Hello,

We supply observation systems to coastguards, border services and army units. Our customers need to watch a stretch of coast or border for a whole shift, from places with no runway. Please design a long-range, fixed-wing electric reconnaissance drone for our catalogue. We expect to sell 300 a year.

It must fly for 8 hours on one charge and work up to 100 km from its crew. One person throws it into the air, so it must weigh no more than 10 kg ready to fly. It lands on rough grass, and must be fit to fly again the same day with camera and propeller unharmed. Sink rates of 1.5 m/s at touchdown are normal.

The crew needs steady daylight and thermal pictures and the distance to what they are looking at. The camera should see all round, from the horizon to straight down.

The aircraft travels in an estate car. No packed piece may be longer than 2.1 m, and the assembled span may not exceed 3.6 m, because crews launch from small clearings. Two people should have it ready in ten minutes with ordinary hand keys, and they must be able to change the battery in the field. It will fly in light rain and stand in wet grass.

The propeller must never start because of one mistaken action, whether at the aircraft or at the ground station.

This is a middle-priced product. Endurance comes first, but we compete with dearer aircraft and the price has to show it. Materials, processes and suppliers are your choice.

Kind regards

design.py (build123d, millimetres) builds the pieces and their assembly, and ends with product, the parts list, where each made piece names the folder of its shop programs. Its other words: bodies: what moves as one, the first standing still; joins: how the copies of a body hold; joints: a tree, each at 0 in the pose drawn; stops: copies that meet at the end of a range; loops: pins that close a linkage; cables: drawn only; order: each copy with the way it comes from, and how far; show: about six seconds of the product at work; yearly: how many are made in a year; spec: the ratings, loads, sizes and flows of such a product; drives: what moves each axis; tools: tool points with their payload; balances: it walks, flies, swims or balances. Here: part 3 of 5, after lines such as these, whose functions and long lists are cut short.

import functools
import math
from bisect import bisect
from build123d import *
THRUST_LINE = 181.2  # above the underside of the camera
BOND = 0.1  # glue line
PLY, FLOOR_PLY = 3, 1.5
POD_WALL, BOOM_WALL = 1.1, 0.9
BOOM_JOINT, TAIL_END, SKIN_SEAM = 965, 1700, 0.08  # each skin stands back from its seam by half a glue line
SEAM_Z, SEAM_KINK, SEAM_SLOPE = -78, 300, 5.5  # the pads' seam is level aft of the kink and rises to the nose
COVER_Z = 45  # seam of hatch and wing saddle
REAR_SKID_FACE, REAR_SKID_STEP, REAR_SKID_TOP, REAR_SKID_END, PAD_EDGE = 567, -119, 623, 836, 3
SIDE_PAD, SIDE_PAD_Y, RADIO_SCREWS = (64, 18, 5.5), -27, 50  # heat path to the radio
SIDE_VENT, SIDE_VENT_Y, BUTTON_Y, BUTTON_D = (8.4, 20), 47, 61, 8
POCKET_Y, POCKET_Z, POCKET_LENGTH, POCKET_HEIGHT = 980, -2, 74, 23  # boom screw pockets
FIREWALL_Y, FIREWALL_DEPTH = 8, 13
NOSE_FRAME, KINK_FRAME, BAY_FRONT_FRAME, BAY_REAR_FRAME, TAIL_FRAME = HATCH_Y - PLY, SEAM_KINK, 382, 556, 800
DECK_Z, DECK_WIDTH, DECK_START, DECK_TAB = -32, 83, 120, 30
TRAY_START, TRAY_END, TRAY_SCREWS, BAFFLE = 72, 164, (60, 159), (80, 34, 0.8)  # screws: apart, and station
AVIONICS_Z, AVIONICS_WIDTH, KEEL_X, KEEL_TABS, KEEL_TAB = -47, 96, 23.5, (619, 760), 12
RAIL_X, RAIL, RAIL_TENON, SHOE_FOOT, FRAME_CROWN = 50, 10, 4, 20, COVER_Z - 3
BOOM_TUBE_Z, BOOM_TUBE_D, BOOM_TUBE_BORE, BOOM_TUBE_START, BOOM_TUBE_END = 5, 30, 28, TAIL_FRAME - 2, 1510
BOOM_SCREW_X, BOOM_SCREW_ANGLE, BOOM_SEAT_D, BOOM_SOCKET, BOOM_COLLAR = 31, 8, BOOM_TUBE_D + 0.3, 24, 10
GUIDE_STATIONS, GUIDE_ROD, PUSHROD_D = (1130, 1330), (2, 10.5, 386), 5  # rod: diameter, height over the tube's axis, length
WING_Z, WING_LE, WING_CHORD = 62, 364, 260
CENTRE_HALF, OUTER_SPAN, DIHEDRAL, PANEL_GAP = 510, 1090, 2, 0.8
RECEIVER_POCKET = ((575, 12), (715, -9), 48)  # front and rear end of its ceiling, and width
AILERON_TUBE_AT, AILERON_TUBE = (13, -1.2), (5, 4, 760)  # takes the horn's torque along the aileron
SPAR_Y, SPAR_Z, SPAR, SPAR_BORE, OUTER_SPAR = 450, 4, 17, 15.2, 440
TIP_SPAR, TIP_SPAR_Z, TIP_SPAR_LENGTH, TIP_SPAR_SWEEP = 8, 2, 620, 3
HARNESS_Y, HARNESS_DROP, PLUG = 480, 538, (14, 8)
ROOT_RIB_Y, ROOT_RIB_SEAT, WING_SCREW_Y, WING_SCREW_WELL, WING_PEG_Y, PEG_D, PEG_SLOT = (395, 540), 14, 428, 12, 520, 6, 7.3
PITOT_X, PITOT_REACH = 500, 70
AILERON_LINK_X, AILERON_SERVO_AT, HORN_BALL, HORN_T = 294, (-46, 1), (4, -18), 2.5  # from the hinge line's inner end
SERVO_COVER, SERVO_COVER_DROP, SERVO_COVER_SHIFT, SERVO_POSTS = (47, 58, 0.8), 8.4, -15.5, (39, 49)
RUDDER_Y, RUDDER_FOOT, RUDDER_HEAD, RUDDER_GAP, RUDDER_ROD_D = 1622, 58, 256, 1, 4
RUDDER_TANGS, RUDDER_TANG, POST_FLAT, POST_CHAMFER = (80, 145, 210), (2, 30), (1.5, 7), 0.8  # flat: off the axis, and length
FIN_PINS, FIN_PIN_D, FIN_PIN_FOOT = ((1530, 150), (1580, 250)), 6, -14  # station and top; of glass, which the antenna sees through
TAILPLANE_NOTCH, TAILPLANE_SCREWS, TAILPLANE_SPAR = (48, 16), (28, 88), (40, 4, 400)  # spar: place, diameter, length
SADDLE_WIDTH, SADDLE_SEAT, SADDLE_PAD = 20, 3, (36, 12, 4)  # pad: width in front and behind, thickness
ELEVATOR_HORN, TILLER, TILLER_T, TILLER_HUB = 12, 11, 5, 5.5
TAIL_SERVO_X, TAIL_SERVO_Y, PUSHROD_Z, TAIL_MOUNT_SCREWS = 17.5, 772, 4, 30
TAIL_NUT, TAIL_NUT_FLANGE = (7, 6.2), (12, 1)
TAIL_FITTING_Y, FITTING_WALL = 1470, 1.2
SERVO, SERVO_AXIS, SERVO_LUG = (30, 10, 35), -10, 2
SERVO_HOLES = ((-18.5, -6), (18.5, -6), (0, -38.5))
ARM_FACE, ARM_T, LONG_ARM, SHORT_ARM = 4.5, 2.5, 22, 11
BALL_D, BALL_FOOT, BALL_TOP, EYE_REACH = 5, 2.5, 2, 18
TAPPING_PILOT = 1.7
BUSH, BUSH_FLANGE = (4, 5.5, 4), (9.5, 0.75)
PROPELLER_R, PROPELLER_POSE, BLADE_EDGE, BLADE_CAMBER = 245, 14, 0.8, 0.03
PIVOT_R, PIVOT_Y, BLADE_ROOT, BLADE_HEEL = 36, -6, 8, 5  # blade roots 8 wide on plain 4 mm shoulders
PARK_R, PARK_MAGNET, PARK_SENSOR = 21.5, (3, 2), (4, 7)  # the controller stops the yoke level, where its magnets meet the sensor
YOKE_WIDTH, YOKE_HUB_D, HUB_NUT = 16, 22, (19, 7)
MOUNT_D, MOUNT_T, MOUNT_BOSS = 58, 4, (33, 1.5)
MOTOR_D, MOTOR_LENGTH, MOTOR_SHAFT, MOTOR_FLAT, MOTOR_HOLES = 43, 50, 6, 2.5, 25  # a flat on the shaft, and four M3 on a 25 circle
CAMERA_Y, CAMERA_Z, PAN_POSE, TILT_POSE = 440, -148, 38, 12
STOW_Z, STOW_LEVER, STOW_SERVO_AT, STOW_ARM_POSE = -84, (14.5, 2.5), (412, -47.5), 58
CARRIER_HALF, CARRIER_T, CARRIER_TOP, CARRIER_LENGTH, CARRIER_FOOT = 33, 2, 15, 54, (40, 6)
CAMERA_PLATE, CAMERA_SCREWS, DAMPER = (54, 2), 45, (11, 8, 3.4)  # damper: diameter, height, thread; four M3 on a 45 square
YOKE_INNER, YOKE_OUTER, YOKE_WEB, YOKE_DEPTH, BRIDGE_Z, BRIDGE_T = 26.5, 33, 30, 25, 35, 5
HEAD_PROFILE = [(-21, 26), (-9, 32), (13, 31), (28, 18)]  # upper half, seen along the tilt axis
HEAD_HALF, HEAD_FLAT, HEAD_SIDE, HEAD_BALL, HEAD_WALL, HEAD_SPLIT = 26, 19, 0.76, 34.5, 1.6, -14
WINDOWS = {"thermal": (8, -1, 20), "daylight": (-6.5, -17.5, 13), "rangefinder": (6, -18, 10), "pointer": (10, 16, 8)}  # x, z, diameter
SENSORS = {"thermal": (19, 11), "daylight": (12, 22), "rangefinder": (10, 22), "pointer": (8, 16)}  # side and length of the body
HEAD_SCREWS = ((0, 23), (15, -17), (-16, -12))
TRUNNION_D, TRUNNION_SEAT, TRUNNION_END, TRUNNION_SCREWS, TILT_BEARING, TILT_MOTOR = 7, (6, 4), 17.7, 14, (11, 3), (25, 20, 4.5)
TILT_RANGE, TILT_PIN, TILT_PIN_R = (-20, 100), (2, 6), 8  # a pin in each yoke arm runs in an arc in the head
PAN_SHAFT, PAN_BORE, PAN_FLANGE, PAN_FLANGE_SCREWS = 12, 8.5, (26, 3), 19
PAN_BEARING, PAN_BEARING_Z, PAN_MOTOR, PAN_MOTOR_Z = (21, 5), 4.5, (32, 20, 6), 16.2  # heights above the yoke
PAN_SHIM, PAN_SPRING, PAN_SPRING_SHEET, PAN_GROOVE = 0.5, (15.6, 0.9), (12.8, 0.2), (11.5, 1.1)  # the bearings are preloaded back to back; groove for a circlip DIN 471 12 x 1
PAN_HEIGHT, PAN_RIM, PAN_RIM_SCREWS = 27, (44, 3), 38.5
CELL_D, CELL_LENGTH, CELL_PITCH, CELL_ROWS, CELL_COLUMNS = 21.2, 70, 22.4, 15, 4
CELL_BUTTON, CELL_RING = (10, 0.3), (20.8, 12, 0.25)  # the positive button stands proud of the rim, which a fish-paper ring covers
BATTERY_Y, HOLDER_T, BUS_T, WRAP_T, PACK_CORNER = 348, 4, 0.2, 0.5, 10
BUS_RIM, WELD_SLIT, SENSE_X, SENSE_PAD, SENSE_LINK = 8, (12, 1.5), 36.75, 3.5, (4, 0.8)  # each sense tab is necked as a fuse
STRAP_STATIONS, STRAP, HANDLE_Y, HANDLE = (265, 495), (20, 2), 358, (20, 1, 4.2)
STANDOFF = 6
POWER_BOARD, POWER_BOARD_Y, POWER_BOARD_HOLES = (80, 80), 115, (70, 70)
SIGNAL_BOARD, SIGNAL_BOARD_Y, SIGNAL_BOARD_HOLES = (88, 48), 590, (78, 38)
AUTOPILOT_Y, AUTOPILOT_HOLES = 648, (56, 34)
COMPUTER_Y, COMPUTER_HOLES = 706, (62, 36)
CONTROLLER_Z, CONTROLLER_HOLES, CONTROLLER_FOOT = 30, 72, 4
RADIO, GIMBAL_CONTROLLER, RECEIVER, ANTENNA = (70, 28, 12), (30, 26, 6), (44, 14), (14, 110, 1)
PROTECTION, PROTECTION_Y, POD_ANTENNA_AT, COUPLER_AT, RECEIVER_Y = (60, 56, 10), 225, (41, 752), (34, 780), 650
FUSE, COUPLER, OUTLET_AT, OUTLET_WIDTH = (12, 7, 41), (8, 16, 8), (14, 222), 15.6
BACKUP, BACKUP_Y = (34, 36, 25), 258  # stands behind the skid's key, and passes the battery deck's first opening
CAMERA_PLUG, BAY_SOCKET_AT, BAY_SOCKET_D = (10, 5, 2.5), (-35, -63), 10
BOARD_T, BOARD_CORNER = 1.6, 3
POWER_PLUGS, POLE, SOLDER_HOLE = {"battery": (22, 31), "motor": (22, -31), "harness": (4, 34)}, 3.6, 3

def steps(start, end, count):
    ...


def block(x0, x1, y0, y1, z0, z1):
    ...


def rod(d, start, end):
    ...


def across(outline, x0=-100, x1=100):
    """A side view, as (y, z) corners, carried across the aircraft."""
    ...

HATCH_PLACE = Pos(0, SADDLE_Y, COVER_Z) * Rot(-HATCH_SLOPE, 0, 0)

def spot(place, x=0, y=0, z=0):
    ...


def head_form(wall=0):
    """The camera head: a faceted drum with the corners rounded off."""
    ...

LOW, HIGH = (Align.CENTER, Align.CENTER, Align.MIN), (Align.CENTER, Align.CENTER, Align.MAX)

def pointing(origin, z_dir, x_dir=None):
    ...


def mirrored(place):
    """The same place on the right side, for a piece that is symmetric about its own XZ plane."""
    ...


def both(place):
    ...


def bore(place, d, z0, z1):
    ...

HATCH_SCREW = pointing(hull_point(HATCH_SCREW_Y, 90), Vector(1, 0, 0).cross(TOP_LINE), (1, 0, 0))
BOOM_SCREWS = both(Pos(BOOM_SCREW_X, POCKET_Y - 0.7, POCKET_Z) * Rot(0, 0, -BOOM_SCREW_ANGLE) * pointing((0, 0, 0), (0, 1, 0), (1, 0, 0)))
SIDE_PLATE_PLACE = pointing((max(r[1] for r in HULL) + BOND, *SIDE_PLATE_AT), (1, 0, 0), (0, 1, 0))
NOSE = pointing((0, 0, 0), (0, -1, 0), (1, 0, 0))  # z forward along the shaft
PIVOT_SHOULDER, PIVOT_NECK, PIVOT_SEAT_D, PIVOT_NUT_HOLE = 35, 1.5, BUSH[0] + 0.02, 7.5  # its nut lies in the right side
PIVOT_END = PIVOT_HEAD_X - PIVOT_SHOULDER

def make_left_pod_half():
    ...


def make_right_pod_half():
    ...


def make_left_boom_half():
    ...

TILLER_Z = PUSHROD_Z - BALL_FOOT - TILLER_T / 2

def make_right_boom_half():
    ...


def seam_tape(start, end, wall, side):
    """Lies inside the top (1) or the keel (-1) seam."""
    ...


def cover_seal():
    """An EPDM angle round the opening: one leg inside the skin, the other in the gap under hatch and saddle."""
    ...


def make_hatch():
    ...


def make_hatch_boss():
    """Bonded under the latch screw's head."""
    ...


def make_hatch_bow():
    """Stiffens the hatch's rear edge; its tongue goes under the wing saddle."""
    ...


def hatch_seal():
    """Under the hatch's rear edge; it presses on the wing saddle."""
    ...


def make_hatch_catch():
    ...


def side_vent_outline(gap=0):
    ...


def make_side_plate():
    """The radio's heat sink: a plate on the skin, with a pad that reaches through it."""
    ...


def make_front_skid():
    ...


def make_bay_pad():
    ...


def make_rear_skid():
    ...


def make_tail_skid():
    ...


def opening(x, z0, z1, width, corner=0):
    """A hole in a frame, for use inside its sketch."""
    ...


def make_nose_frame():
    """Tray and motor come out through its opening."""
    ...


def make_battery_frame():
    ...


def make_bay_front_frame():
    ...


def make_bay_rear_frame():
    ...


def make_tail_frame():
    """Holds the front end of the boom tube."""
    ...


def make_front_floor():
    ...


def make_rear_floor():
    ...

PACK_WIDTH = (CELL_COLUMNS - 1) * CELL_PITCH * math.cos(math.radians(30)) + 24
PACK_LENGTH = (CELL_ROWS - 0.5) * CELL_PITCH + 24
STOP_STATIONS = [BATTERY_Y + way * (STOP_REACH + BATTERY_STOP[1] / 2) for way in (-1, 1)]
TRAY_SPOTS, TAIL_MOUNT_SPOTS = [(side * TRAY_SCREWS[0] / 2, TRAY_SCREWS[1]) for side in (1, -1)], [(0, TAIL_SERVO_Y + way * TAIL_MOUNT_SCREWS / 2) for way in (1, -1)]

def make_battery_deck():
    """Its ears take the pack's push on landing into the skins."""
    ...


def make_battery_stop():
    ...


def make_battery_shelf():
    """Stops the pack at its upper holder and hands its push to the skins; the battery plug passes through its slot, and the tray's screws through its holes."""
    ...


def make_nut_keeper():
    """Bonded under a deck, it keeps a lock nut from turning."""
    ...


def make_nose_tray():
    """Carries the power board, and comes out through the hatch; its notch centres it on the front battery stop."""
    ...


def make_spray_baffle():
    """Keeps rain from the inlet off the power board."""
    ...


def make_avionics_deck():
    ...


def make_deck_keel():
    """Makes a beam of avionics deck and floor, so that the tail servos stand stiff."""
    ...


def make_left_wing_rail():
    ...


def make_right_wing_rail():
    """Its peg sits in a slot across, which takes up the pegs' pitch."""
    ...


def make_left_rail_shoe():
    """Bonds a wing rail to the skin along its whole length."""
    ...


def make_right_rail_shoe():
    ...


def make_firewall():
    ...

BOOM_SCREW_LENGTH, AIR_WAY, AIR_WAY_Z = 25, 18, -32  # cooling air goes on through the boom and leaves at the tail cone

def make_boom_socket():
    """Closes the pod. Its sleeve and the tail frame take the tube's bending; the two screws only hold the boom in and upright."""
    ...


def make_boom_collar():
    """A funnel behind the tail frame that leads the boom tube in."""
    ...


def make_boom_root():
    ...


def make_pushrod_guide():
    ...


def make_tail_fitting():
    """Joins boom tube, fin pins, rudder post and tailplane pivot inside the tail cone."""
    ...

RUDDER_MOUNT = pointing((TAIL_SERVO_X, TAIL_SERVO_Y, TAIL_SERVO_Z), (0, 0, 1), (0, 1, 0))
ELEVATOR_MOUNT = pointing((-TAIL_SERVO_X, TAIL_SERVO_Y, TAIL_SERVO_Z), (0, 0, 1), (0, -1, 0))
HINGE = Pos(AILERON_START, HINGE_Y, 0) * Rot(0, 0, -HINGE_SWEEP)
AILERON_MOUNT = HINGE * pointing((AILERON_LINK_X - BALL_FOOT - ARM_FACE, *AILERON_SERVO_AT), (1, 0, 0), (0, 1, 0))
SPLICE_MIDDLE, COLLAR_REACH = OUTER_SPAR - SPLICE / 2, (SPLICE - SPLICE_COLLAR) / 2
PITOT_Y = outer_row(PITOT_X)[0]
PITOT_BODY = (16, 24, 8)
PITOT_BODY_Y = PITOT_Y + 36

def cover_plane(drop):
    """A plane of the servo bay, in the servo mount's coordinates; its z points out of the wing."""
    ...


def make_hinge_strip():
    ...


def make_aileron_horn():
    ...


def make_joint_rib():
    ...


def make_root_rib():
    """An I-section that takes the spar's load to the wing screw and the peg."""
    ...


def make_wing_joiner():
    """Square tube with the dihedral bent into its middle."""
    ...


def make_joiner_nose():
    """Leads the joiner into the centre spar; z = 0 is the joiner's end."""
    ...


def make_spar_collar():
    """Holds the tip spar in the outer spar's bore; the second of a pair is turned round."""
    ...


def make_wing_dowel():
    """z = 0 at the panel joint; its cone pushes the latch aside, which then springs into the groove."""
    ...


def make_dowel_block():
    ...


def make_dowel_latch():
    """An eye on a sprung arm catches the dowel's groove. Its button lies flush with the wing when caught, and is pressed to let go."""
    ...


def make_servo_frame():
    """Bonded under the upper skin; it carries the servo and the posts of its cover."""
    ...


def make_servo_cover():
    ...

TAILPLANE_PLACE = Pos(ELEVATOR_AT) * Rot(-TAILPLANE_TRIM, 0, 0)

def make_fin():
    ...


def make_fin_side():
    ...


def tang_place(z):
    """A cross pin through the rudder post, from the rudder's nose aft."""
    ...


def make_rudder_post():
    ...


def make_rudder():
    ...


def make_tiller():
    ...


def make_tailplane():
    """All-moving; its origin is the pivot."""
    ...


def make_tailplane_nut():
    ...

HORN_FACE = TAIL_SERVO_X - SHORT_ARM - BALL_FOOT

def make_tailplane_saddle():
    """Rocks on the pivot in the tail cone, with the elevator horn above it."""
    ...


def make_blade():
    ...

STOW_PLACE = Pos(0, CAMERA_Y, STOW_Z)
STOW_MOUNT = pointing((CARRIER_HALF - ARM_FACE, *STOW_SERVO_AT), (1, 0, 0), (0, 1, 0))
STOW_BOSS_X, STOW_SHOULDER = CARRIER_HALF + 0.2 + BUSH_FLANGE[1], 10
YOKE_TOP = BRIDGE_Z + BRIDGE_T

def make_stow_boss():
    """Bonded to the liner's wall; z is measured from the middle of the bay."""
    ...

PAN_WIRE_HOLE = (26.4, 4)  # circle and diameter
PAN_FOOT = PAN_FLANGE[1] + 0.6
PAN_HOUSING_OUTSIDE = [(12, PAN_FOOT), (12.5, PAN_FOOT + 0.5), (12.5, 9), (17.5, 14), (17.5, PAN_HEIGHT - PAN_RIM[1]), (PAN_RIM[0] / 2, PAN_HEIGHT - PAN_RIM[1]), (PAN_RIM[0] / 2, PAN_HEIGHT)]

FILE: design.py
PAN_HOUSING_INSIDE = [(PAN_MOTOR[0] / 2 + 0.33, PAN_HEIGHT), (PAN_MOTOR[0] / 2 + 0.03, PAN_HEIGHT - 0.3), (PAN_MOTOR[0] / 2 + 0.03, PAN_MOTOR_Z), (PAN_BEARING[0] / 2 + 0.4, PAN_MOTOR_Z),
                      (PAN_BEARING[0] / 2 + 0.015, PAN_MOTOR_Z - 0.4), (PAN_BEARING[0] / 2 + 0.015, PAN_BEARING_Z), (9.25, PAN_BEARING_Z), (9.25, PAN_FOOT)]
PAN_SHAFT_TOP, PAN_SPIGOT, PAN_CLIP_Z = PAN_MOTOR_Z + PAN_MOTOR[2] + 2, 2, PAN_BEARING_Z + 2 * PAN_BEARING[1] + PAN_SHIM
PAN_SHAFT_OUTSIDE = [(PAN_SHAFT / 2 - 0.3, -PAN_SPIGOT), (PAN_SHAFT / 2, 0.3 - PAN_SPIGOT), (PAN_SHAFT / 2, 0), (PAN_FLANGE[0] / 2, 0), (PAN_FLANGE[0] / 2, PAN_FLANGE[1]), (PAN_SPRING[0] / 2, PAN_FLANGE[1]),
                     (PAN_SPRING[0] / 2, PAN_BEARING_Z - PAN_SPRING[1]), (PAN_SHAFT / 2 - 0.015, PAN_BEARING_Z - PAN_SPRING[1]), (PAN_SHAFT / 2 - 0.015, PAN_SHAFT_TOP - 0.4), (PAN_SHAFT / 2 - 0.4, PAN_SHAFT_TOP)]
# Tilt trunnion as (radius, distance from the head's middle)
TRUNNION_FLANGE, TRUNNION_SHOULDER, TRUNNION_SEAT_R = (19, 1.2), TRUNNION_END + TRUNNION_SEAT[1], TRUNNION_SEAT[0] / 2 - 0.015  # stator or encoder ring sits against the shoulder
TRUNNION_TIP = TRUNNION_END + 0.4  # flush with the encoder ring, clear of the thermal camera
TRUNNION_OUTSIDE = [(TRUNNION_SEAT_R - 0.3, TRUNNION_TIP), (TRUNNION_SEAT_R, TRUNNION_TIP + 0.3), (TRUNNION_SEAT_R, TRUNNION_SHOULDER), (TRUNNION_D / 2 - 0.2, TRUNNION_SHOULDER),
                    (TRUNNION_D / 2 - 0.015, TRUNNION_SHOULDER + 0.3), (TRUNNION_D / 2 - 0.015, HEAD_HALF), (4.1, HEAD_HALF), (4.1, YOKE_WEB),
                    (TRUNNION_FLANGE[0] / 2, YOKE_WEB), (TRUNNION_FLANGE[0] / 2, YOKE_WEB + TRUNNION_FLANGE[1])]
TRUNNION_BORE, TRUNNION_SCREW_D = 4, 1.6


def turned(profile):
    """A profile of (radius, z) corners, revolved about z."""
    with BuildPart() as piece:
        with BuildSketch(Plane.XZ):
            Polygon(*profile, align=None)
        revolve(axis=Axis.Z)
    return piece.part


def make_pan_housing():
    with BuildPart() as housing:
        add(turned(PAN_HOUSING_OUTSIDE + PAN_HOUSING_INSIDE))
        with PolarLocations(PAN_RIM_SCREWS / 2, 4):
            Hole(1)
    return housing.part


def make_pan_shaft():
    with BuildPart() as shaft:
        add(turned([*PAN_SHAFT_OUTSIDE, (PAN_BORE / 2, PAN_SHAFT_TOP), (PAN_BORE / 2, -PAN_SPIGOT)]))
        add(ring(PAN_SHAFT + 1, *PAN_GROOVE).moved(Pos(0, 0, PAN_CLIP_Z)), mode=Mode.SUBTRACT)
        with PolarLocations(PAN_FLANGE_SCREWS / 2, 3, 90):
            Hole(1)
    return shaft.part


def make_tilt_trunnion():
    with BuildPart() as trunnion:
        add(turned([*TRUNNION_OUTSIDE, (TRUNNION_BORE / 2, TRUNNION_OUTSIDE[-1][1]), (TRUNNION_BORE / 2, TRUNNION_TIP)]))
        with Locations((0, 0, TRUNNION_OUTSIDE[-1][1])):
            with GridLocations(TRUNNION_SCREWS, 0, 2, 1):
                Hole(TRUNNION_SCREW_D / 2 + 0.1)
    return trunnion.part


def yoke_arm_outline(inset=0):
    """The side view of a yoke arm, faceted round the tilt axis."""
    half = YOKE_DEPTH / 2 - inset
    corner = half * math.tan(math.radians(22.5))
    side = [(half, YOKE_TOP - inset), (half, -corner), (corner, -half)]
    return side + [(-y, z) for y, z in side[::-1]]


def make_camera_yoke():
    with BuildPart() as yoke:
        add(across(yoke_arm_outline(), -YOKE_OUTER, YOKE_OUTER))
        with Locations((0, 0, BRIDGE_Z)):
            Cylinder(PAN_FLANGE[0] / 2 + 2, BRIDGE_T, align=LOW)
        add([block(-YOKE_INNER, YOKE_INNER, -20, 20, -20, BRIDGE_Z), across(yoke_arm_outline(2), YOKE_WEB, 40), across(yoke_arm_outline(2), -40, -YOKE_WEB)], mode=Mode.SUBTRACT)
        Cylinder(4.25, 100, rotation=(0, 90, 0), mode=Mode.SUBTRACT)
        add([rod(0.75 * TRUNNION_SCREW_D, (-40, y, 0), (40, y, 0)) for y in (-TRUNNION_SCREWS / 2, TRUNNION_SCREWS / 2)], mode=Mode.SUBTRACT)
        add(rod(TILT_PIN[0] + BOND, (-40, 0, TILT_PIN_R), (40, 0, TILT_PIN_R)), mode=Mode.SUBTRACT)
        add([block(-YOKE_WEB - 1, YOKE_WEB + 1, -2, 2, BRIDGE_Z - 4, BRIDGE_Z + 2.8), rod(PAN_SHAFT + 0.2, (0, 0, BRIDGE_Z), (0, 0, YOKE_TOP))], mode=Mode.SUBTRACT)  # cable ways
        with Locations(Pos(0, 0, BRIDGE_Z) * Rot(180, 0, 0)):
            with PolarLocations(PAN_FLANGE_SCREWS / 2, 3, -90):
                CounterBoreHole(1.2, 2.2, 2.2, BRIDGE_T)
    return yoke.part


def make_yoke_cover():
    with BuildPart() as cover:
        with BuildSketch():
            Polygon(*yoke_arm_outline(0.5), align=None)
            fillet(vertices(), 2)
        extrude(amount=0.4, both=True)
    return cover.part


HEAD_FACE, HEAD_BOSS_END, HEAD_LIP = HEAD_PROFILE[0][0], TRUNNION_END, HEAD_HALF - TILT_BEARING[1] - 0.8
HEAD_BOARD_Y, HEAD_SCREW_SEAT, GLASS_T, TILT_SEAT = 20, HEAD_FACE + 2.4, 1.2, TILT_BEARING[0] + 0.05
FACE = pointing((0, HEAD_FACE, 0), (0, -1, 0), (1, 0, 0))  # z along the line of sight


def make_head_shell():
    with BuildPart() as shell:
        add(head_form())
        with BuildPart(mode=Mode.SUBTRACT):
            add(head_form(HEAD_WALL))
            add([bore(side, TILT_MOTOR[0] + 2.4, HEAD_BOSS_END, 40) for side in both(Rot(0, 90, 0))], mode=Mode.SUBTRACT)
            add([rod(5, (x, HEAD_FACE, z), (x, HEAD_SPLIT + 6, z)) for x, z in HEAD_SCREWS], mode=Mode.SUBTRACT)
            add([block(x - 1, x + 1, HEAD_FACE, HEAD_SPLIT + 4, *sorted((z, math.copysign(40, z)))) for x, z in HEAD_SCREWS], mode=Mode.SUBTRACT)
            add([rod(5, (x, HEAD_BOARD_Y, z), (x, 40, z)) for x in (-9, 9) for z in (-9, 9)], mode=Mode.SUBTRACT)
        for side in both(Rot(0, 90, 0)):
            add([bore(side, TILT_MOTOR[0] + 0.1, 15, HEAD_LIP), bore(side, TILT_BEARING[0] - 1.2, 15, 40), bore(side, TILT_SEAT, HEAD_HALF - TILT_BEARING[1], 40)], mode=Mode.SUBTRACT)
        groove_floor = YOKE_WEB - TILT_PIN[1] - 0.3
        with BuildSketch(Plane.YZ.offset(groove_floor), Plane.YZ.offset(-groove_floor - 5)):  # its ends are the tilt stops
            with BuildLine(mode=Mode.PRIVATE) as travel:
                CenterArc((0, 0), TILT_PIN_R, 91 - TILT_RANGE[1], TILT_RANGE[1] - TILT_RANGE[0] - 2)
            SlotArc(travel.edge(), TILT_PIN[0] + 0.4)
        extrude(amount=5, mode=Mode.SUBTRACT)
        split(bisect_by=Plane.XZ.offset(-HEAD_SPLIT), keep=Keep.BOTTOM)
        add([rod(TAPPING_PILOT, (x, HEAD_FACE, z), (x, HEAD_SPLIT + 6, z)) for x, z in HEAD_SCREWS], mode=Mode.SUBTRACT)
    return shell.part


def make_head_face():
    """Carries the windows and, behind them, the sensors, whose heat it gives to the airstream."""
    depth = HEAD_SPLIT - HEAD_FACE
    with BuildPart() as face:
        add(head_form())
        split(bisect_by=Plane.XZ.offset(-HEAD_SPLIT), keep=Keep.TOP)
        for x, z, d in WINDOWS.values():
            add([bore(FACE * Pos(x, z), d + 0.2, -GLASS_T - 0.6, 1), bore(FACE * Pos(x, z), d - 1.8, -depth, 0)], mode=Mode.SUBTRACT)
        for x, z in HEAD_SCREWS:
            add([bore(FACE * Pos(x, z), 4.6, HEAD_FACE - HEAD_SCREW_SEAT, 1), bore(FACE * Pos(x, z), 2.4, -depth, 0)], mode=Mode.SUBTRACT)
    return face.part


# ---------------------------------------------------------------- battery and boards

def cell_xy(column, row):
    return (column - (CELL_COLUMNS - 1) / 2) * CELL_PITCH * math.cos(math.radians(30)), (row - (CELL_ROWS - 0.5) / 2) * CELL_PITCH


CELLS = [(column, row + column % 2 / 2) for row in range(CELL_ROWS) for column in range(CELL_COLUMNS)]
GROUP_ROWS = 2.5  # ten cells in parallel
# Each terminal lies inside the pack, in the nook that the staggered cells leave at its end
TERMINAL_AT, TERMINAL_WIDTH, LEAD_HOLE = (cell_xy(1, 0)[0], 6.5 - PACK_LENGTH / 2), 20, 5
SENSE_SPOTS = [(SENSE_X * (-1) ** (k + 1), cell_xy(0, (k + 1) * GROUP_ROWS)[1]) for k in range(round(CELL_ROWS / GROUP_ROWS) - 1)]
PACK_HEIGHT = CELL_LENGTH + 2 * (BUS_T + WRAP_T)


def pack_outline(lead_holes=False):
    with BuildSketch() as outline:
        RectangleRounded(PACK_WIDTH, PACK_LENGTH, PACK_CORNER)
        if lead_holes:
            with Locations(TERMINAL_AT, (-TERMINAL_AT[0], -TERMINAL_AT[1])):
                Circle(LEAD_HOLE / 2, mode=Mode.SUBTRACT)
            with Locations(SENSE_SPOTS):
                Circle(1.5, mode=Mode.SUBTRACT)
    return outline.sketch


def make_cell_holder():
    with BuildPart() as holder:
        with BuildSketch():
            add(pack_outline(True))
            with Locations([cell_xy(*cell) for cell in CELLS]):
                Circle(CELL_D / 2 + BOND, mode=Mode.SUBTRACT)
        extrude(amount=HOLDER_T)
    return holder.part


def bus_plate(rows, terminal):
    columns = [[row for c, row in CELLS if c == column and row < rows] for column in range(CELL_COLUMNS)]
    corners = [cell_xy(c, min(r)) for c, r in enumerate(columns)] + [cell_xy(c, max(r)) for c, r in enumerate(columns)][::-1]
    (x, y), link_end = SENSE_SPOTS[0], SENSE_SPOTS[0][0] + SENSE_PAD / 2 + SENSE_LINK[0]
    with BuildPart() as plate:
        with BuildSketch():
            Polygon(*corners, align=None)
            offset(amount=BUS_RIM)
            if terminal:
                add(opening(TERMINAL_AT[0], TERMINAL_AT[1] - 3, corners[1][1], TERMINAL_WIDTH))
            else:
                add(opening(link_end - 5, y - SENSE_PAD, y + SENSE_PAD, 10), mode=Mode.SUBTRACT)
                add([opening(x, y - SENSE_PAD / 2, y + SENSE_PAD / 2, SENSE_PAD), opening((x + link_end) / 2, y - SENSE_LINK[1] / 2, y + SENSE_LINK[1] / 2, link_end - x + 1)])
            with Locations([cell_xy(c, row) for c, column in enumerate(columns) for row in column]):
                SlotOverall(*WELD_SLIT, mode=Mode.SUBTRACT)
        extrude(amount=BUS_T / 2, both=True)
    return plate.part


def make_bus_plate():
    return bus_plate(2 * GROUP_ROWS, False)


def make_terminal_plate():
    return bus_plate(GROUP_ROWS, True)


def make_pack_base():
    with BuildPart() as sheet:
        extrude(pack_outline(), WRAP_T)
    return sheet.part


def make_pack_lid():
    with BuildPart() as sheet:
        extrude(pack_outline(True), WRAP_T)
    return sheet.part

def make_pack_wall():
    """Two of these close the pack all round, each from the middle of one side to the middle of the other."""
    with BuildPart() as wall:
        with BuildSketch():
            RectangleRounded(PACK_WIDTH + 2 * WRAP_T, PACK_LENGTH + 2 * WRAP_T, PACK_CORNER + WRAP_T)
            RectangleRounded(PACK_WIDTH, PACK_LENGTH, PACK_CORNER, mode=Mode.SUBTRACT)
            add(opening(0, -BOND, PACK_LENGTH, 2 * PACK_WIDTH), mode=Mode.SUBTRACT)
        extrude(amount=PACK_HEIGHT / 2, both=True)
    return wall.part


def board(size, holes, leads=()):
    with BuildPart() as bare:
        with BuildSketch():
            RectangleRounded(*size, BOARD_CORNER)
            with GridLocations(*holes, 2, 2):
                Circle(1.6, mode=Mode.SUBTRACT)
            for x, y in leads:
                with Locations((x - POLE, y), (x + POLE, y)):
                    Circle(SOLDER_HOLE / 2, mode=Mode.SUBTRACT)
        extrude(amount=BOARD_T)
    return bare.part


def make_power_board():
    return board(POWER_BOARD, POWER_BOARD_HOLES, (POWER_PLUGS["battery"], POWER_PLUGS["motor"]))


def make_signal_board():
    return board(SIGNAL_BOARD, SIGNAL_BOARD_HOLES)


# ---------------------------------------------------------------- bought parts, to their catalogue sizes

def stack(*rounds, hole=0):
    """Coaxial rounds (diameter, from z, to z), with a hole through all."""
    with BuildPart() as piece:
        add([rod(d, (0, 0, z0), (0, 0, z1)) for d, z0, z1 in rounds])
        if hole:
            add(rod(hole, (0, 0, min(r[1] for r in rounds)), (0, 0, max(r[2] for r in rounds))), mode=Mode.SUBTRACT)
    return piece.part


def socket_screw(key, *rounds):
    """The first round is the head."""
    _, seat, top = rounds[0]
    with BuildPart() as piece:
        add(stack(*rounds))
        chamfer(piece.edges().group_by(Axis.Z)[-1], 0.15)
        with BuildSketch(Plane.XY.offset(top)):
            RegularPolygon(key / 2, 6, major_radius=False)
        extrude(amount=0.55 * (seat - top), mode=Mode.SUBTRACT)
    return piece.part


def cap_screw(d, length):
    head, key = {2: (3.8, 1.5), 3: (5.5, 2.5), 4: (7, 3), 5: (8.5, 4)}[d]
    return socket_screw(key, (head, 0, d), (d, -length, 0))


def shoulder_screw(length):
    """4 mm shoulder on an M3 thread; the shoulder's end seats on z = 0."""
    return socket_screw(2, (7, length, length + 3), (BUSH[0] - 0.02, 0, length), (2.2, -1.5, 0), (3, -7, -1.5))


def button_screw(d, length):
    head, high, key = {3: (5.7, 1.65, 2), 4: (7.6, 2.2, 2.5)}[d]
    with BuildPart() as piece:
        add(turned([(0, -length), (d / 2, -length), (d / 2, 0), (head / 2, 0), (head / 2, 0.25), (head * 0.38, high * 0.68), (key * 0.65, high), (0, high)]))
        with BuildSketch(Plane.XY.offset(high)):
            RegularPolygon(key / 2, 6, major_radius=False)
        extrude(amount=-0.6 * high, mode=Mode.SUBTRACT)
    return piece.part


def tapping_screw(d, length):
    head, high = {1.6: (3, 1.3), 2.2: (4.2, 1.8)}[d]
    with BuildPart() as piece:
        add(turned([(0, -length), (0.1 * d, -length), (d / 2, 0.8 * d - length), (d / 2, 0), (head / 2, 0), (head / 2, 0.55 * high), (head / 3, high), (0, high)]))
        with Locations((0, 0, high)):
            Box(0.9 * d, 0.2 * d, high, mode=Mode.SUBTRACT)
            Box(0.2 * d, 0.9 * d, high, mode=Mode.SUBTRACT)
    return piece.part


def set_screw(d, length):
    with BuildPart() as piece:
        Cylinder(d / 2, length, align=HIGH)
        with BuildSketch():
            RegularPolygon(d / 4, 6, major_radius=False)
        extrude(amount=-0.4 * length, mode=Mode.SUBTRACT)
    return piece.part


def nut(d, flats, hexagon, high):
    with BuildPart() as piece:
        with BuildSketch():
            RegularPolygon(flats / 2, 6, major_radius=False)
        extrude(amount=hexagon)
        Cylinder(flats / 2 - 0.15, high, align=LOW)
        Hole(d / 2)
    return piece.part


def insert(d, length):
    return stack((d + 1, -length, 0), hole=d)


def dowel_pin(d, length):
    with BuildPart() as pin:
        Cylinder(d / 2, length, align=LOW)
        chamfer(pin.edges().filter_by(GeomType.CIRCLE), d / 10)
    return pin.part


def circlip():
    """DIN 471 12 x 1, in its groove."""
    inner = PAN_GROOVE[0] / 2
    with BuildPart() as clip:
        with BuildSketch():
            with Locations((0, 0.36)):
                Circle(inner + 1.44)
            add(opening(0, -inner - 3.3, -0.6 * inner, 10.1))
            Circle(inner + 3.3, mode=Mode.INTERSECT)
            Circle(inner, mode=Mode.SUBTRACT)
            add(opening(0, -2 * inner, 0, 3.3), mode=Mode.SUBTRACT)
            with Locations((-3.35, -6.5), (3.35, -6.5)):
                Circle(0.85, mode=Mode.SUBTRACT)
        extrude(amount=1)
    return clip.part


def wave_washer():
    """Three waves, at its working height."""
    (outside, high), (inside, thick) = PAN_SPRING, PAN_SPRING_SHEET
    rims = [Edge.make_spline([(d / 2 * math.cos(a), d / 2 * math.sin(a), (high - thick) / 2 * (1 + math.cos(3 * a))) for a in steps(0, 2 * math.pi, 36)[:-1]], periodic=True) for d in (inside, outside)]
    with BuildPart() as washer:
        extrude(Face.make_surface_from_curves(*rims), thick, dir=(0, 0, 1))
    return washer.part


def pan_outer_ring():
    """With its shields, which stand back from the faces."""
    with BuildPart() as race:
        add([ring(PAN_BEARING[0], 18.5, PAN_BEARING[1]), stack((19, 0.3, PAN_BEARING[1] - 0.3), hole=15)])
    return race.part


def boom_tube():
    with BuildPart() as tube:
        add(ring(BOOM_TUBE_D, BOOM_TUBE_BORE, BOOM_TUBE_END - BOOM_TUBE_START))
        chamfer(tube.edges().group_by(Axis.Z)[-1].sort_by(SortBy.LENGTH)[-1], 0.5)
    return tube.part


def square_tube(size, inside, length):
    with BuildPart() as tube:
        with BuildSketch(Plane.YZ):
            Rectangle(size, size)
            Rectangle(inside, inside, mode=Mode.SUBTRACT)
        extrude(amount=length)
    return tube.part


def flanged_bush():
    """The flange lies on z = 0."""
    return stack((BUSH_FLANGE[0], 0, BUSH_FLANGE[1]), (BUSH[1], BUSH_FLANGE[1] - BUSH[2], 0), hole=BUSH[0] + 0.04)


def servo_case():
    """z = 0 is the top of the case, and the output stands off its middle."""
    with BuildPart() as case:
        Box(*SERVO, align=HIGH)
        fillet(case.edges().filter_by(Axis.Z), 1)
        with BuildSketch(Plane.XZ):
            for x, z in SERVO_HOLES:
                with Locations((x, z)):
                    RectangleRounded(*((8, 6) if x else (6, 8)), 2)
                    Circle(1.2, mode=Mode.SUBTRACT)
        extrude(amount=SERVO_LUG / 2, both=True)
        with Locations((SERVO_AXIS, 0, 0)):
            Hole(3.04, 6)
    return case.part


def servo_arm(reach):
    """The output shaft with its arm, which is tapped M2."""
    with BuildPart() as arm:
        with BuildSketch(Plane.XY.offset(ARM_FACE)):
            Circle(4.5)
            Polygon((0, -3.8), (reach, -2.6), (reach, 2.6), (0, 3.8), align=None)
            with Locations((reach, 0)):
                Circle(2.6)
                Circle(1, mode=Mode.SUBTRACT)
        extrude(amount=-ARM_T)
        add(rod(6, (0, 0, -5.95), (0, 0, ARM_FACE - 1)))
    return arm.part


def link_ball():
    with BuildPart() as ball:
        Sphere(BALL_D / 2)
        add(block(-5, 5, -5, 5, -BALL_FOOT, BALL_TOP), mode=Mode.INTERSECT)
        add(rod(3.4, (0, 0, -BALL_FOOT), (0, 0, 0)))
        Hole(1.03)
    return ball.part


def link_eye():
    with BuildPart() as eye:
        Cylinder(3.75, 2.8)
        add([block(0, 7, -1.8, 1.8, -1.3, 1.3), rod(4, (6, 0, 0), (EYE_REACH, 0, 0))])
        Sphere(BALL_D / 2 + 0.03, mode=Mode.SUBTRACT)
        add(rod(2, (EYE_REACH - 10, 0, 0), (EYE_REACH, 0, 0)), mode=Mode.SUBTRACT)
    return eye.part


def pushrod(length):
    return stack((2, -length / 2, length / 2), (PUSHROD_D, 12 - length / 2, length / 2 - 12))


MOTOR_FACE = FIREWALL_Y + PLY + MOUNT_T + MOUNT_BOSS[1]
MOTOR_SEAT, MOTOR_TIP = MOTOR_FACE - PIVOT_Y - BLADE_ROOT / 2, MOTOR_FACE - PIVOT_Y + BLADE_ROOT / 2 + HUB_NUT[1]


def motor_stator():
    """z = 0 is the mounting face; the shaft points to +z."""
    with BuildPart() as stator:
        add(stack((MOTOR_D, -7.5, 0), (14, -44, 0), (35, -41.5, -10.5), hole=MOTOR_SHAFT + 0.06))
        with PolarLocations(MOTOR_HOLES / 2, 4, 45):
            Hole(1.5, 6)
        with PolarLocations(16, 4):
            Hole(3.5, 8)
        with Locations((0, 0, -26)):
            with PolarLocations(14, 12):
                Box(8, 1.2, 32, mode=Mode.SUBTRACT)
    return stator.part


def motor_rotor():
    with BuildPart() as rotor:
        add(stack((MOTOR_D, -MOTOR_LENGTH, -8)))
        add(stack((35.8, -44.1, 0)), mode=Mode.SUBTRACT)
        with PolarLocations(12, 6):
            Hole(3.5)
        add(stack((MOTOR_SHAFT, -MOTOR_LENGTH, MOTOR_TIP), (14, MOTOR_SEAT - 4, MOTOR_SEAT)))
        add(block(-3, 3, MOTOR_FLAT, 4, MOTOR_SEAT + 1.5, MOTOR_SEAT + BLADE_ROOT - 1.5), mode=Mode.SUBTRACT)
    return rotor.part


def module(size, foot=None, holes=(), hole=3.2):
    """A boxed unit that stands on z = 0, with or without a foot that screws go through."""
    with BuildPart() as unit:
        with BuildSketch():
            RectangleRounded(*size[:2], min(size[:2]) / 10)
        extrude(amount=size[2])
        if foot:
            with BuildSketch():
                RectangleRounded(*foot[:2], 3)
            extrude(amount=foot[2])
        if holes:
            with Locations(holes):
                Hole(hole / 2)
    return unit.part


def grid(x, y):
    return [(i * x / 2, j * y / 2) for i in (-1, 1) for j in (-1, 1)]


def ring(outside, inside, high):
    return stack((outside, 0, high), hole=inside)


def slab(*size):
    with BuildPart() as piece:
        Box(*size)
    return piece.part


def wound_ring(outside, inside, high, slots_at):
    with BuildPart() as stator:
        add(ring(outside, inside, high))
        with PolarLocations(slots_at / 2, 12):
            Box(3, 0.8, 3 * high, mode=Mode.SUBTRACT)
    return stator.part


def sensor(name):
    """A lens barrel that ends behind its window at z = 0, and the sensor's body."""
    window, (side, length), barrel = WINDOWS[name][2], SENSORS[name], HEAD_SPLIT - HEAD_FACE - GLASS_T - 1
    with BuildPart() as unit:
        add(stack((window - 2, -barrel - 3, 0)))
        with Locations((0, 0, -barrel - 2)):
            Box(side, side, length, align=HIGH)
        with Locations((0, 0, window * 0.75)):
            Sphere(window * 0.82, mode=Mode.SUBTRACT)
    return unit.part


def damper(wall):
    """A hollow silicone ball with a threaded boss in each end; the bosses meet as a bump stop."""
    d, high, deep = DAMPER
    with BuildPart() as piece:
        with BuildSketch(Plane.XZ):
            with Locations((0, high / 2)):
                Circle(d / 2)
                with BuildSketch(mode=Mode.PRIVATE) as hollow:
                    Circle(d / 2 - wall)
                    Rectangle(d, high - 1.6, mode=Mode.INTERSECT)
                add(hollow.sketch, mode=Mode.SUBTRACT)
            add([opening(0, 0, deep, 4.6), opening(0, high - deep, high, 4.6)])
            add(opening(1.5 + d / 2, 0, high, d), mode=Mode.INTERSECT)
        revolve(axis=Axis.Z)
    return piece.part


def gimbal_controller():
    with BuildPart() as unit:
        add(module(GIMBAL_CONTROLLER))
        Box(*CAMERA_PLUG, align=LOW, mode=Mode.SUBTRACT)
    return unit.part


def bay_socket():
    with BuildPart() as socket:
        add(stack((BAY_SOCKET_D + 3, 0, 1.5), (BAY_SOCKET_D, -12, 0)))
        add(stack((7, -4.5, 1.5)), mode=Mode.SUBTRACT)
    return socket.part


def arming_button():
    """The lit button lies below its bezel."""
    with BuildPart() as button:
        add(stack((10, 0, 0.8), (BUTTON_D, -18, 0)))
        add(stack((6.4, 0.4, 1)), mode=Mode.SUBTRACT)
    return button.part


def side_vent():
    with BuildPart() as vent:
        extrude(side_vent_outline(BOND), 0.6)
    return vent.part


def bonded_standoff():
    with BuildPart() as piece:
        add(stack((11, 0, 0.8), (5.5, 0, STANDOFF)))
        add(rod(3, (0, 0, 1), (0, 0, STANDOFF)), mode=Mode.SUBTRACT)
    return piece.part


def cell():
    rim = CELL_LENGTH / 2 - CELL_BUTTON[1]
    with BuildPart() as piece:
        add(stack((CELL_D, -CELL_LENGTH / 2, rim), (CELL_BUTTON[0], rim, CELL_LENGTH / 2)))
        with BuildSketch(Plane.XY.offset(rim)):
            Circle(8)
            Circle(CELL_BUTTON[0] / 2, mode=Mode.SUBTRACT)
        extrude(amount=-1, mode=Mode.SUBTRACT)
    return piece.part


def webbing(width, thick, foot, top):
    """A closed band round the pack; z = 0 is the deck's top."""
    with BuildPart() as band:
        with BuildSketch(Plane.XZ):
            add(opening(0, foot - thick, top + thick, PACK_WIDTH + 2 * (WRAP_T + thick), thick))
            add(opening(0, foot, top, PACK_WIDTH + 2 * WRAP_T), mode=Mode.SUBTRACT)
        extrude(amount=width / 2, both=True)
    return band.part


def battery_strap():
    return webbing(*STRAP, -PLY, PACK_HEIGHT)


def pack_handle():
    """A slack loop over the pack, bonded down both its sides."""
    with BuildPart() as handle:
        add(webbing(*HANDLE[:2], 0, PACK_HEIGHT + HANDLE[2]))
        split(bisect_by=Plane.XY.offset(10))
    return handle.part


def cable_socket(width):
    with BuildPart() as socket:
        add(block(-16, 0, -width / 2, width / 2, 0, PLUG[1]))
        add(block(-7, 0, 1.8 - width / 2, width / 2 - 1.8, 1, PLUG[1] - 1), mode=Mode.SUBTRACT)
    return socket.part


def cable_plug(width, play):
    with BuildPart() as plug:
        add([block(0, 14, -width / 2, width / 2, 0, PLUG[1]), block(-7, 0, 1.8 + play - width / 2, width / 2 - 1.8 - play, 1 + 2 * play, PLUG[1] - 1 - play / 2)])
    return plug.part


def pitot():
    with BuildPart() as probe:
        add([rod(4, (0, PITOT_Y - PITOT_REACH, 0), (0, PITOT_BODY_Y, 0)),
             block(-PITOT_BODY[0] / 2, PITOT_BODY[0] / 2, PITOT_BODY_Y - PITOT_BODY[1] / 2, PITOT_BODY_Y + PITOT_BODY[1] / 2, -2.5, PITOT_BODY[2] - 2.5)])
        chamfer(probe.edges().group_by(Axis.Y)[0], 1)
        add(rod(1.2, (0, PITOT_Y - PITOT_REACH, 0), (0, PITOT_Y - PITOT_REACH + 10, 0)), mode=Mode.SUBTRACT)
    return probe.part


# ---------------------------------------------------------------- where everything stands

AIR = Pos(0, 0, THRUST_LINE)
UPSIDE_DOWN, HALF_TURN = Rot(180, 0, 0), Rot(0, 0, 180)
TO_LEFT, TO_RIGHT = pointing((0, 0, 0), (1, 0, 0), (0, 1, 0)), pointing((0, 0, 0), (-1, 0, 0), (0, -1, 0))


def upright(y, z=0):
    """The place of a plate that stands across the aircraft, its rear face at y."""
    return AIR * Pos(0, y, z) * NOSE


def spread(place, spots, z=0, turn=Location()):
    return [place * Pos(x, y, z) * turn for x, y in spots]


def circle(d, count, start=0):
    return [(d / 2 * math.cos(math.radians(a)), d / 2 * math.sin(math.radians(a))) for a in steps(start, start + 360, count)[:-1]]


def sides(place, x):
    """Two places that look outward, x to each side."""
    return [place * TO_LEFT * Pos(0, 0, x), place * TO_RIGHT * Pos(0, 0, x)]


def handed(place, turn):
    """Left and right place of a piece that is turned round or over for the right side."""
    return [place, mirrored(place) * turn]


FLOORS = AIR * Pos(0, SEAM_KINK, SEAM_Z)
BACKUP_PLACE = FLOORS * Rot(-SEAM_SLOPE, 0, 0) * Pos(0, BACKUP_Y - SEAM_KINK, FLOOR_PLY)
DECK, AVIONICS = AIR * Pos(0, 0, DECK_Z), AIR * Pos(0, 0, AVIONICS_Z)
SIDE = AIR * SIDE_PLATE_PLACE

CENTRE = AIR * Pos(0, 0, WING_Z)
LEFT, RIGHT = handed(CENTRE * Pos(CENTRE_HALF + PANEL_GAP, 0, 0) * Rot(0, -DIHEDRAL, 0), HALF_TURN)
JOINERS = both(Pos(spot(LEFT, 0, SPAR_Y, SPAR_Z)))
COLLARS = [place for reach, turn in ((COLLAR_REACH, Location()), (-COLLAR_REACH, HALF_TURN)) for place in handed(LEFT * Pos(SPLICE_MIDDLE + reach, SPAR_Y, SPAR_Z) * turn, HALF_TURN)]
WING_SCREWS = both(CENTRE * Pos(RAIL_X, WING_SCREW_Y, ROOT_RIB_SEAT))
TAILPLANE, RUDDER = AIR * TAILPLANE_PLACE, AIR * Pos(0, RUDDER_Y, 0)

MOTOR, INLET = upright(MOTOR_FACE), upright(FIREWALL_Y)
PROPELLER = AIR * Pos(0, PIVOT_Y, 0) * Rot(0, PROPELLER_POSE, 0)
BLADES = [PROPELLER * Rot(0, turn, 0) * Pos(PIVOT_R, 0, 0) for turn in (0, 180)]

CARRIER = AIR * STOW_PLACE
PAN = AIR * Pos(0, CAMERA_Y, CAMERA_Z) * Rot(0, 0, PAN_POSE)
HEAD = PAN * Rot(TILT_POSE, 0, 0)
PAN_FIXED, PAN_TURNING = AIR * Pos(0, CAMERA_Y, CAMERA_Z + YOKE_TOP), PAN * Pos(0, 0, YOKE_TOP)
PLATE = PAN_FIXED * Pos(0, 0, PAN_HEIGHT)
WIRE_HOLE = circle(PAN_WIRE_HOLE[0], 1, 225)[0]
PAN_BEARINGS = [Pos(0, 0, PAN_BEARING_Z + k * (PAN_BEARING[1] + PAN_SHIM)) for k in (0, 1)]
BUSHES = [*sides(TAILPLANE, SADDLE_WIDTH / 2), RUDDER * Pos(0, 0, RUDDER_FOOT - RUDDER_GAP), RUDDER * Pos(0, 0, RUDDER_HEAD + RUDDER_GAP) * UPSIDE_DOWN, *sides(CARRIER, -STOW_BOSS_X)]
GLASS = {name: HEAD * FACE * Pos(x, z, -GLASS_T - 0.6) for name, (x, z, _) in WINDOWS.items()}

PACK = DECK * Pos(0, BATTERY_Y, PACK_HEIGHT / 2)
GROUPS = round(CELL_ROWS / GROUP_ROWS)
CELL_PLACES = [PACK * Pos(cell_xy(column, row)) * Rot(180 * (row // GROUP_ROWS), 0, 0) for column, row in CELLS]
BUS_Z, FUSE_FOOT = (CELL_LENGTH + BUS_T) / 2, HOLDER_T - CELL_LENGTH / 2
BUS_PLATES = [PACK * Pos(0, k * GROUP_ROWS * CELL_PITCH, BUS_Z * (-1) ** k) * Rot(0, 180 * k, 0) for k in range(GROUPS - 1)]

OUTLET = DECK * Pos(*OUTLET_AT, PACK_HEIGHT + PROTECTION[2]) * Rot(0, 0, -90)
CEILING = [Vector(0, *corner) for corner in RECEIVER_POCKET[:2]]
RECEIVER_PLACE = CENTRE * pointing(CEILING[0] + (CEILING[1] - CEILING[0]) * ((RECEIVER_Y - CEILING[0].Y) / (CEILING[1] - CEILING[0]).Y), (CEILING[1] - CEILING[0]).cross(Vector(1, 0, 0)), (1, 0, 0))
TRAY_BOLTS = spread(DECK, TRAY_SPOTS) + spread(AVIONICS, TAIL_MOUNT_SPOTS)

POWER, SIGNAL, COMPUTER = DECK * Pos(0, POWER_BOARD_Y, PLY), AVIONICS * Pos(0, SIGNAL_BOARD_Y, 0), AVIONICS * Pos(0, COMPUTER_Y, 0)
STANDOFFS = spread(POWER, grid(*POWER_BOARD_HOLES)) + spread(SIGNAL, grid(*SIGNAL_BOARD_HOLES)) + spread(COMPUTER, grid(*COMPUTER_HOLES))
DAMPERS = spread(PLATE, grid(CAMERA_SCREWS, CAMERA_SCREWS), CAMERA_PLATE[1]) + spread(AVIONICS * Pos(0, AUTOPILOT_Y, 0), grid(*AUTOPILOT_HOLES))
CONTROLLER, CONTROLLER_SPOTS, FOOT_T = upright(NOSE_FRAME, CONTROLLER_Z), [(side * CONTROLLER_HOLES / 2, 0) for side in (1, -1)], 2
RADIO_PLACE, RADIO_SPOTS = SIDE * Pos(SIDE_PAD_Y, 0, -SIDE_PAD[2]) * UPSIDE_DOWN, [(side * RADIO_SCREWS / 2, 0) for side in (1, -1)]
POD_ANTENNA_Z = SEAM_Z + FLOOR_PLY + ANTENNA[1] / 2

# The five linkages: left and right aileron, elevator, rudder, camera stow
SERVOS = [*both(LEFT * AILERON_MOUNT), AIR * ELEVATOR_MOUNT, AIR * RUDDER_MOUNT * HALF_TURN, AIR * STOW_MOUNT * HALF_TURN]
ARMS = [servo * Pos(SERVO_AXIS, 0, 0) * Rot(0, 0, angle) for servo, angle in zip(SERVOS, (-90, 90, 90, -90, 180 - STOW_ARM_POSE))]
ARM_BALLS = [arm * Pos(LONG_ARM if k < 2 else SHORT_ARM, 0, ARM_FACE + BALL_FOOT) for k, arm in enumerate(ARMS)]
HORN_BALLS = [*both(LEFT * HINGE * Pos(AILERON_LINK_X, *HORN_BALL) * TO_LEFT), TAILPLANE * Pos(-HORN_FACE - BALL_FOOT, 0, ELEVATOR_HORN) * TO_RIGHT,
              RUDDER * Pos(TILLER, 0, PUSHROD_Z), CARRIER * Pos(CARRIER_HALF + BALL_FOOT, *STOW_LEVER) * TO_LEFT]
SERVO_SCREWS = [servo * turn * Pos(x, -SERVO_LUG / 2, z) * Rot(90, 0, 0)
                for servo, turn in zip(SERVOS, (Location(), HALF_TURN, Location(), HALF_TURN, HALF_TURN)) for x, z in SERVO_HOLES]
SERVO_COVERS = handed(SERVOS[0] * cover_plane(SERVO_COVER_DROP + SERVO_COVER[2] / 2).location, UPSIDE_DOWN)
COVER_SCREWS = spread(SERVO_COVERS[0], grid(*SERVO_POSTS), SERVO_COVER[2] / 2)


def eye_place(ball, other):
    along, axis = (other.position - ball.position).normalized(), Plane(ball).z_dir
    return pointing(ball.position, axis - along * axis.dot(along), along)


EYES = [eye_place(*pair) for pair in (*zip(ARM_BALLS, HORN_BALLS), *zip(HORN_BALLS, ARM_BALLS))]
RODS = [pointing((a.position + b.position) / 2, b.position - a.position) for a, b in zip(ARM_BALLS, HORN_BALLS)]
ROD_LENGTHS = [round((b.position - a.position).length - 2 * EYE_REACH + 16) for a, b in zip(ARM_BALLS, HORN_BALLS)]

if __name__ == "__main__":
    joint_rib, battery_stop, keel, keeper, guide, root_rib = make_joint_rib(), make_battery_stop(), make_deck_keel(), make_nut_keeper(), make_pushrod_guide(), make_root_rib()
    joiner, joiner_nose, collar, dowel, dowel_block, latch = make_wing_joiner(), make_joiner_nose(), make_spar_collar(), make_wing_dowel(), make_dowel_block(), make_dowel_latch()
    strip, horn, servo_frame, servo_cover = make_hinge_strip(), make_aileron_horn(), make_servo_frame(), make_servo_cover()
    tailplane_nut, blade, stow_boss, trunnion, yoke_cover = make_tailplane_nut(), make_blade(), make_stow_boss(), make_tilt_trunnion(), make_yoke_cover()
    holder, bus, terminal, pack_wall = make_cell_holder(), make_bus_plate(), make_terminal_plate(), make_pack_wall()
    outer_spar, tip_spar = square_tube(SPAR, SPAR_BORE, OUTER_SPAR), square_tube(TIP_SPAR, TIP_SPAR - 1.5, TIP_SPAR_LENGTH)
    servo, long_arm, short_arm, ball, eye, bush = servo_case(), servo_arm(LONG_ARM), servo_arm(SHORT_ARM), link_ball(), link_eye(), flanged_bush()
    aileron_rod, panel_socket, plug = stack((2, -ROD_LENGTHS[0], 0)), cable_socket(PLUG[0]), cable_plug(PLUG[0], 0.2)
    peg, rudder_pin, tilt_pin, magnet = dowel_pin(PEG_D, 20), dowel_pin(*RUDDER_TANG), dowel_pin(*TILT_PIN), stack((PARK_MAGNET[0], 0, PARK_MAGNET[1]))
    aileron_tube, one_cell, cell_ring, strap, standoff, antenna = ring(*AILERON_TUBE), cell(), ring(*CELL_RING), battery_strap(), bonded_standoff(), slab(*ANTENNA)
    buffer, soft_buffer, pan_inner, pan_outer = damper(0.7), damper(0.4), ring(14.9, PAN_SHAFT, PAN_BEARING[1]), pan_outer_ring()
    tilt_inner, tilt_outer = ring(8.6, TRUNNION_D, TILT_BEARING[1]), ring(TILT_BEARING[0], 8.7, TILT_BEARING[1])
    m2x5, m2x8, m2x16, m3x12, m4x25, m5x40 = (cap_screw(*size) for size in ((2, 5), (2, 8), (2, 16), (3, 12), (4, BOOM_SCREW_LENGTH), (5, 40)))
    low_m3x5, low_m3x6, low_m3x10, low_m3x12, low_m4x10 = (button_screw(*size) for size in ((3, 5), (3, 6), (3, 10), (3, 12), (4, 10)))
    short_tapper, tapper, long_tapper = (tapping_screw(*size) for size in ((TRUNNION_SCREW_D, 4.5), (2.2, 6.5), (2.2, 9.5)))
    lock_nut, m4_insert, m3_washer, m5_washer = nut(3, 5.5, 2.4, 4), insert(4, 6), ring(9, 3.2, 1), ring(10, 5.3, 1)
    stow_pivot, blade_pivot = shoulder_screw(STOW_SHOULDER), shoulder_screw(YOKE_WIDTH)

    assembly = Compound(children=[
        FLOORS * make_rear_floor(),  # Rear floor-1
        FLOORS * Rot(-SEAM_SLOPE, 0, 0) * make_front_floor(),  # Front floor-1
        upright(NOSE_FRAME + PLY) * make_nose_frame(),  # Nose frame-1
        upright(KINK_FRAME + PLY) * make_battery_frame(),  # Battery frame-1
        upright(BAY_FRONT_FRAME + PLY) * make_bay_front_frame(),  # Bay front frame-1
        upright(BAY_REAR_FRAME + PLY) * make_bay_rear_frame(),  # Bay rear frame-1
        upright(TAIL_FRAME + PLY) * make_tail_frame(),  # Tail frame-1
        DECK * Pos(0, 0, -PLY) * make_battery_deck(),  # Battery deck-1
        AVIONICS * Pos(0, 0, -PLY) * make_avionics_deck(),  # Avionics deck-1
        *[AIR * Pos(side * KEEL_X, 0, 0) * TO_LEFT * keel for side in (1, -1)],  # Deck keel
        DECK * make_nose_tray(),  # Nose tray-1
        upright(TRAY_START, DECK_Z) * make_spray_baffle(),  # Spray baffle-1
        *[place * Pos(0, 0, PLY) * low_m3x12 for place in TRAY_BOLTS],  # Tray screw
        *[place * Pos(0, 0, -PLY) * UPSIDE_DOWN * lock_nut for place in TRAY_BOLTS],  # Tray nut
        *[place * Pos(0, 0, -2 * PLY) * keeper for place in TRAY_BOLTS],  # Nut keeper
        *[DECK * Pos(0, y, 0) * battery_stop for y in STOP_STATIONS],  # Battery stop
        AIR * make_battery_shelf(),  # Battery shelf-1
        AIR * Pos(RAIL_X, 0, COVER_Z) * make_left_wing_rail(),  # Left wing rail-1
        AIR * Pos(-RAIL_X, 0, COVER_Z) * make_right_wing_rail(),  # Right wing rail-1
        AIR * make_left_rail_shoe(),  # Left rail shoe-1
        AIR * make_right_rail_shoe(),  # Right rail shoe-1
        AIR * make_firewall(),  # Firewall-1
        AIR * make_boom_socket(),  # Boom socket-1
        AIR * make_boom_collar(),  # Boom collar-1
        AIR * make_left_pod_half(),  # Left pod half-1
        AIR * make_right_pod_half(),  # Right pod half-1
        AIR * seam_tape(FIREWALL_Y + FIREWALL_DEPTH + 1, NOSE_FRAME - 1, POD_WALL, 1),  # Nose tape-1
        AIR * seam_tape(TAIL_FRAME + PLY + 1, BOOM_JOINT - BOOM_SOCKET - 1, POD_WALL, 1),  # Spine tape-1
        AIR * seam_tape(REAR_SKID_END + 24, BOOM_JOINT - BOOM_SOCKET - 1, POD_WALL, -1),  # Keel tape-1
        AIR * cover_seal(),  # Cover seal-1
        AIR * HATCH_PLACE * make_hatch(),  # Hatch-1
        AIR * make_hatch_boss(),  # Hatch boss-1
        AIR * make_hatch_bow(),  # Hatch bow-1
        AIR * hatch_seal(),  # Hatch seal-1
        AIR * make_hatch_catch(),  # Hatch catch-1
        AIR * HATCH_SCREW * low_m3x10,  # Hatch screw-1
        SIDE * make_side_plate(),  # Side plate-1
        SIDE * side_vent(),  # Side vent-1
        AIR * make_front_skid(),  # Front skid-1
        AIR * make_bay_pad(),  # Bay pad-1
        AIR * make_rear_skid(),  # Rear skid-1
        AIR * make_tail_skid(),  # Tail skid-1

        AIR * make_boom_root(),  # Boom root-1
        upright(BOOM_TUBE_END, BOOM_TUBE_Z) * boom_tube(),  # Boom tube-1
        *[upright(y + PLY, BOOM_TUBE_Z) * guide for y in GUIDE_STATIONS],  # Pushrod guide
        upright(BOOM_TUBE_END + 4, BOOM_TUBE_Z + GUIDE_ROD[1]) * stack((GUIDE_ROD[0], 0, GUIDE_ROD[2])),  # Guide rod-1
        AIR * make_tail_fitting(),  # Tail fitting-1
        AIR * make_left_boom_half(),  # Left boom half-1
        AIR * make_right_boom_half(),  # Right boom half-1

        AIR * seam_tape(POCKET_Y + POCKET_LENGTH + 5, TAIL_FITTING_Y - 1, BOOM_WALL, 1),  # Boom spine tape-1
        AIR * seam_tape(POCKET_Y + POCKET_LENGTH + 5, TAIL_FITTING_Y - 1, BOOM_WALL, -1),  # Boom keel tape-1
        *[AIR * place * m4x25 for place in BOOM_SCREWS],  # Boom screw
        *[AIR * place * Pos(0, 0, 6 - BOOM_SCREW_LENGTH) * m4_insert for place in BOOM_SCREWS],  # Boom insert
        AIR * Pos(0, FIN_PINS[0][0], FIN_PIN_FOOT) * ring(FIN_PIN_D, 4, FIN_PINS[0][1] - FIN_PIN_FOOT),  # Front fin pin-1
        AIR * Pos(0, FIN_PINS[1][0], FIN_PIN_FOOT) * ring(FIN_PIN_D, 4, FIN_PINS[1][1] - FIN_PIN_FOOT),  # Rear fin pin-1
        AIR * make_fin(),  # Fin-1
        AIR * make_fin_side(),  # Fin side-1
        AIR * make_rudder(),  # Rudder-1
        RUDDER * make_rudder_post(),  # Rudder post-1
        *[AIR * tang_place(z) * rudder_pin for z in RUDDER_TANGS],  # Rudder pin
        RUDDER * Pos(0, 0, TILLER_Z) * make_tiller(),  # Tiller-1
        RUDDER * Pos(-POST_FLAT[0] - 4, 0, TILLER_Z) * TO_RIGHT * set_screw(2.5, 4),  # Tiller screw-1
        TAILPLANE * make_tailplane(),  # Tailplane-1
        TAILPLANE * Pos(-TAILPLANE_SPAR[2] / 2, TAILPLANE_SPAR[0], 0) * TO_LEFT * stack((TAILPLANE_SPAR[1], 0, TAILPLANE_SPAR[2])),  # Tailplane spar-1
        TAILPLANE * make_tailplane_saddle(),  # Tailplane saddle-1
        *[TAILPLANE * Pos(0, y, SADDLE_SEAT - TAIL_NUT[1]) * tailplane_nut for y in TAILPLANE_SCREWS],  # Tailplane nut
        *[TAILPLANE * Pos(0, y, SADDLE_SEAT + SADDLE_PAD[2]) * low_m4x10 for y in TAILPLANE_SCREWS],  # Tailplane screw
        HORN_BALLS[2] * Pos(0, 0, -BALL_FOOT) * insert(2, 3),  # Horn insert-1
        TAILPLANE * Pos(PIVOT_END, 0, 0) * TO_LEFT * shoulder_screw(PIVOT_SHOULDER),  # Tailplane pivot-1
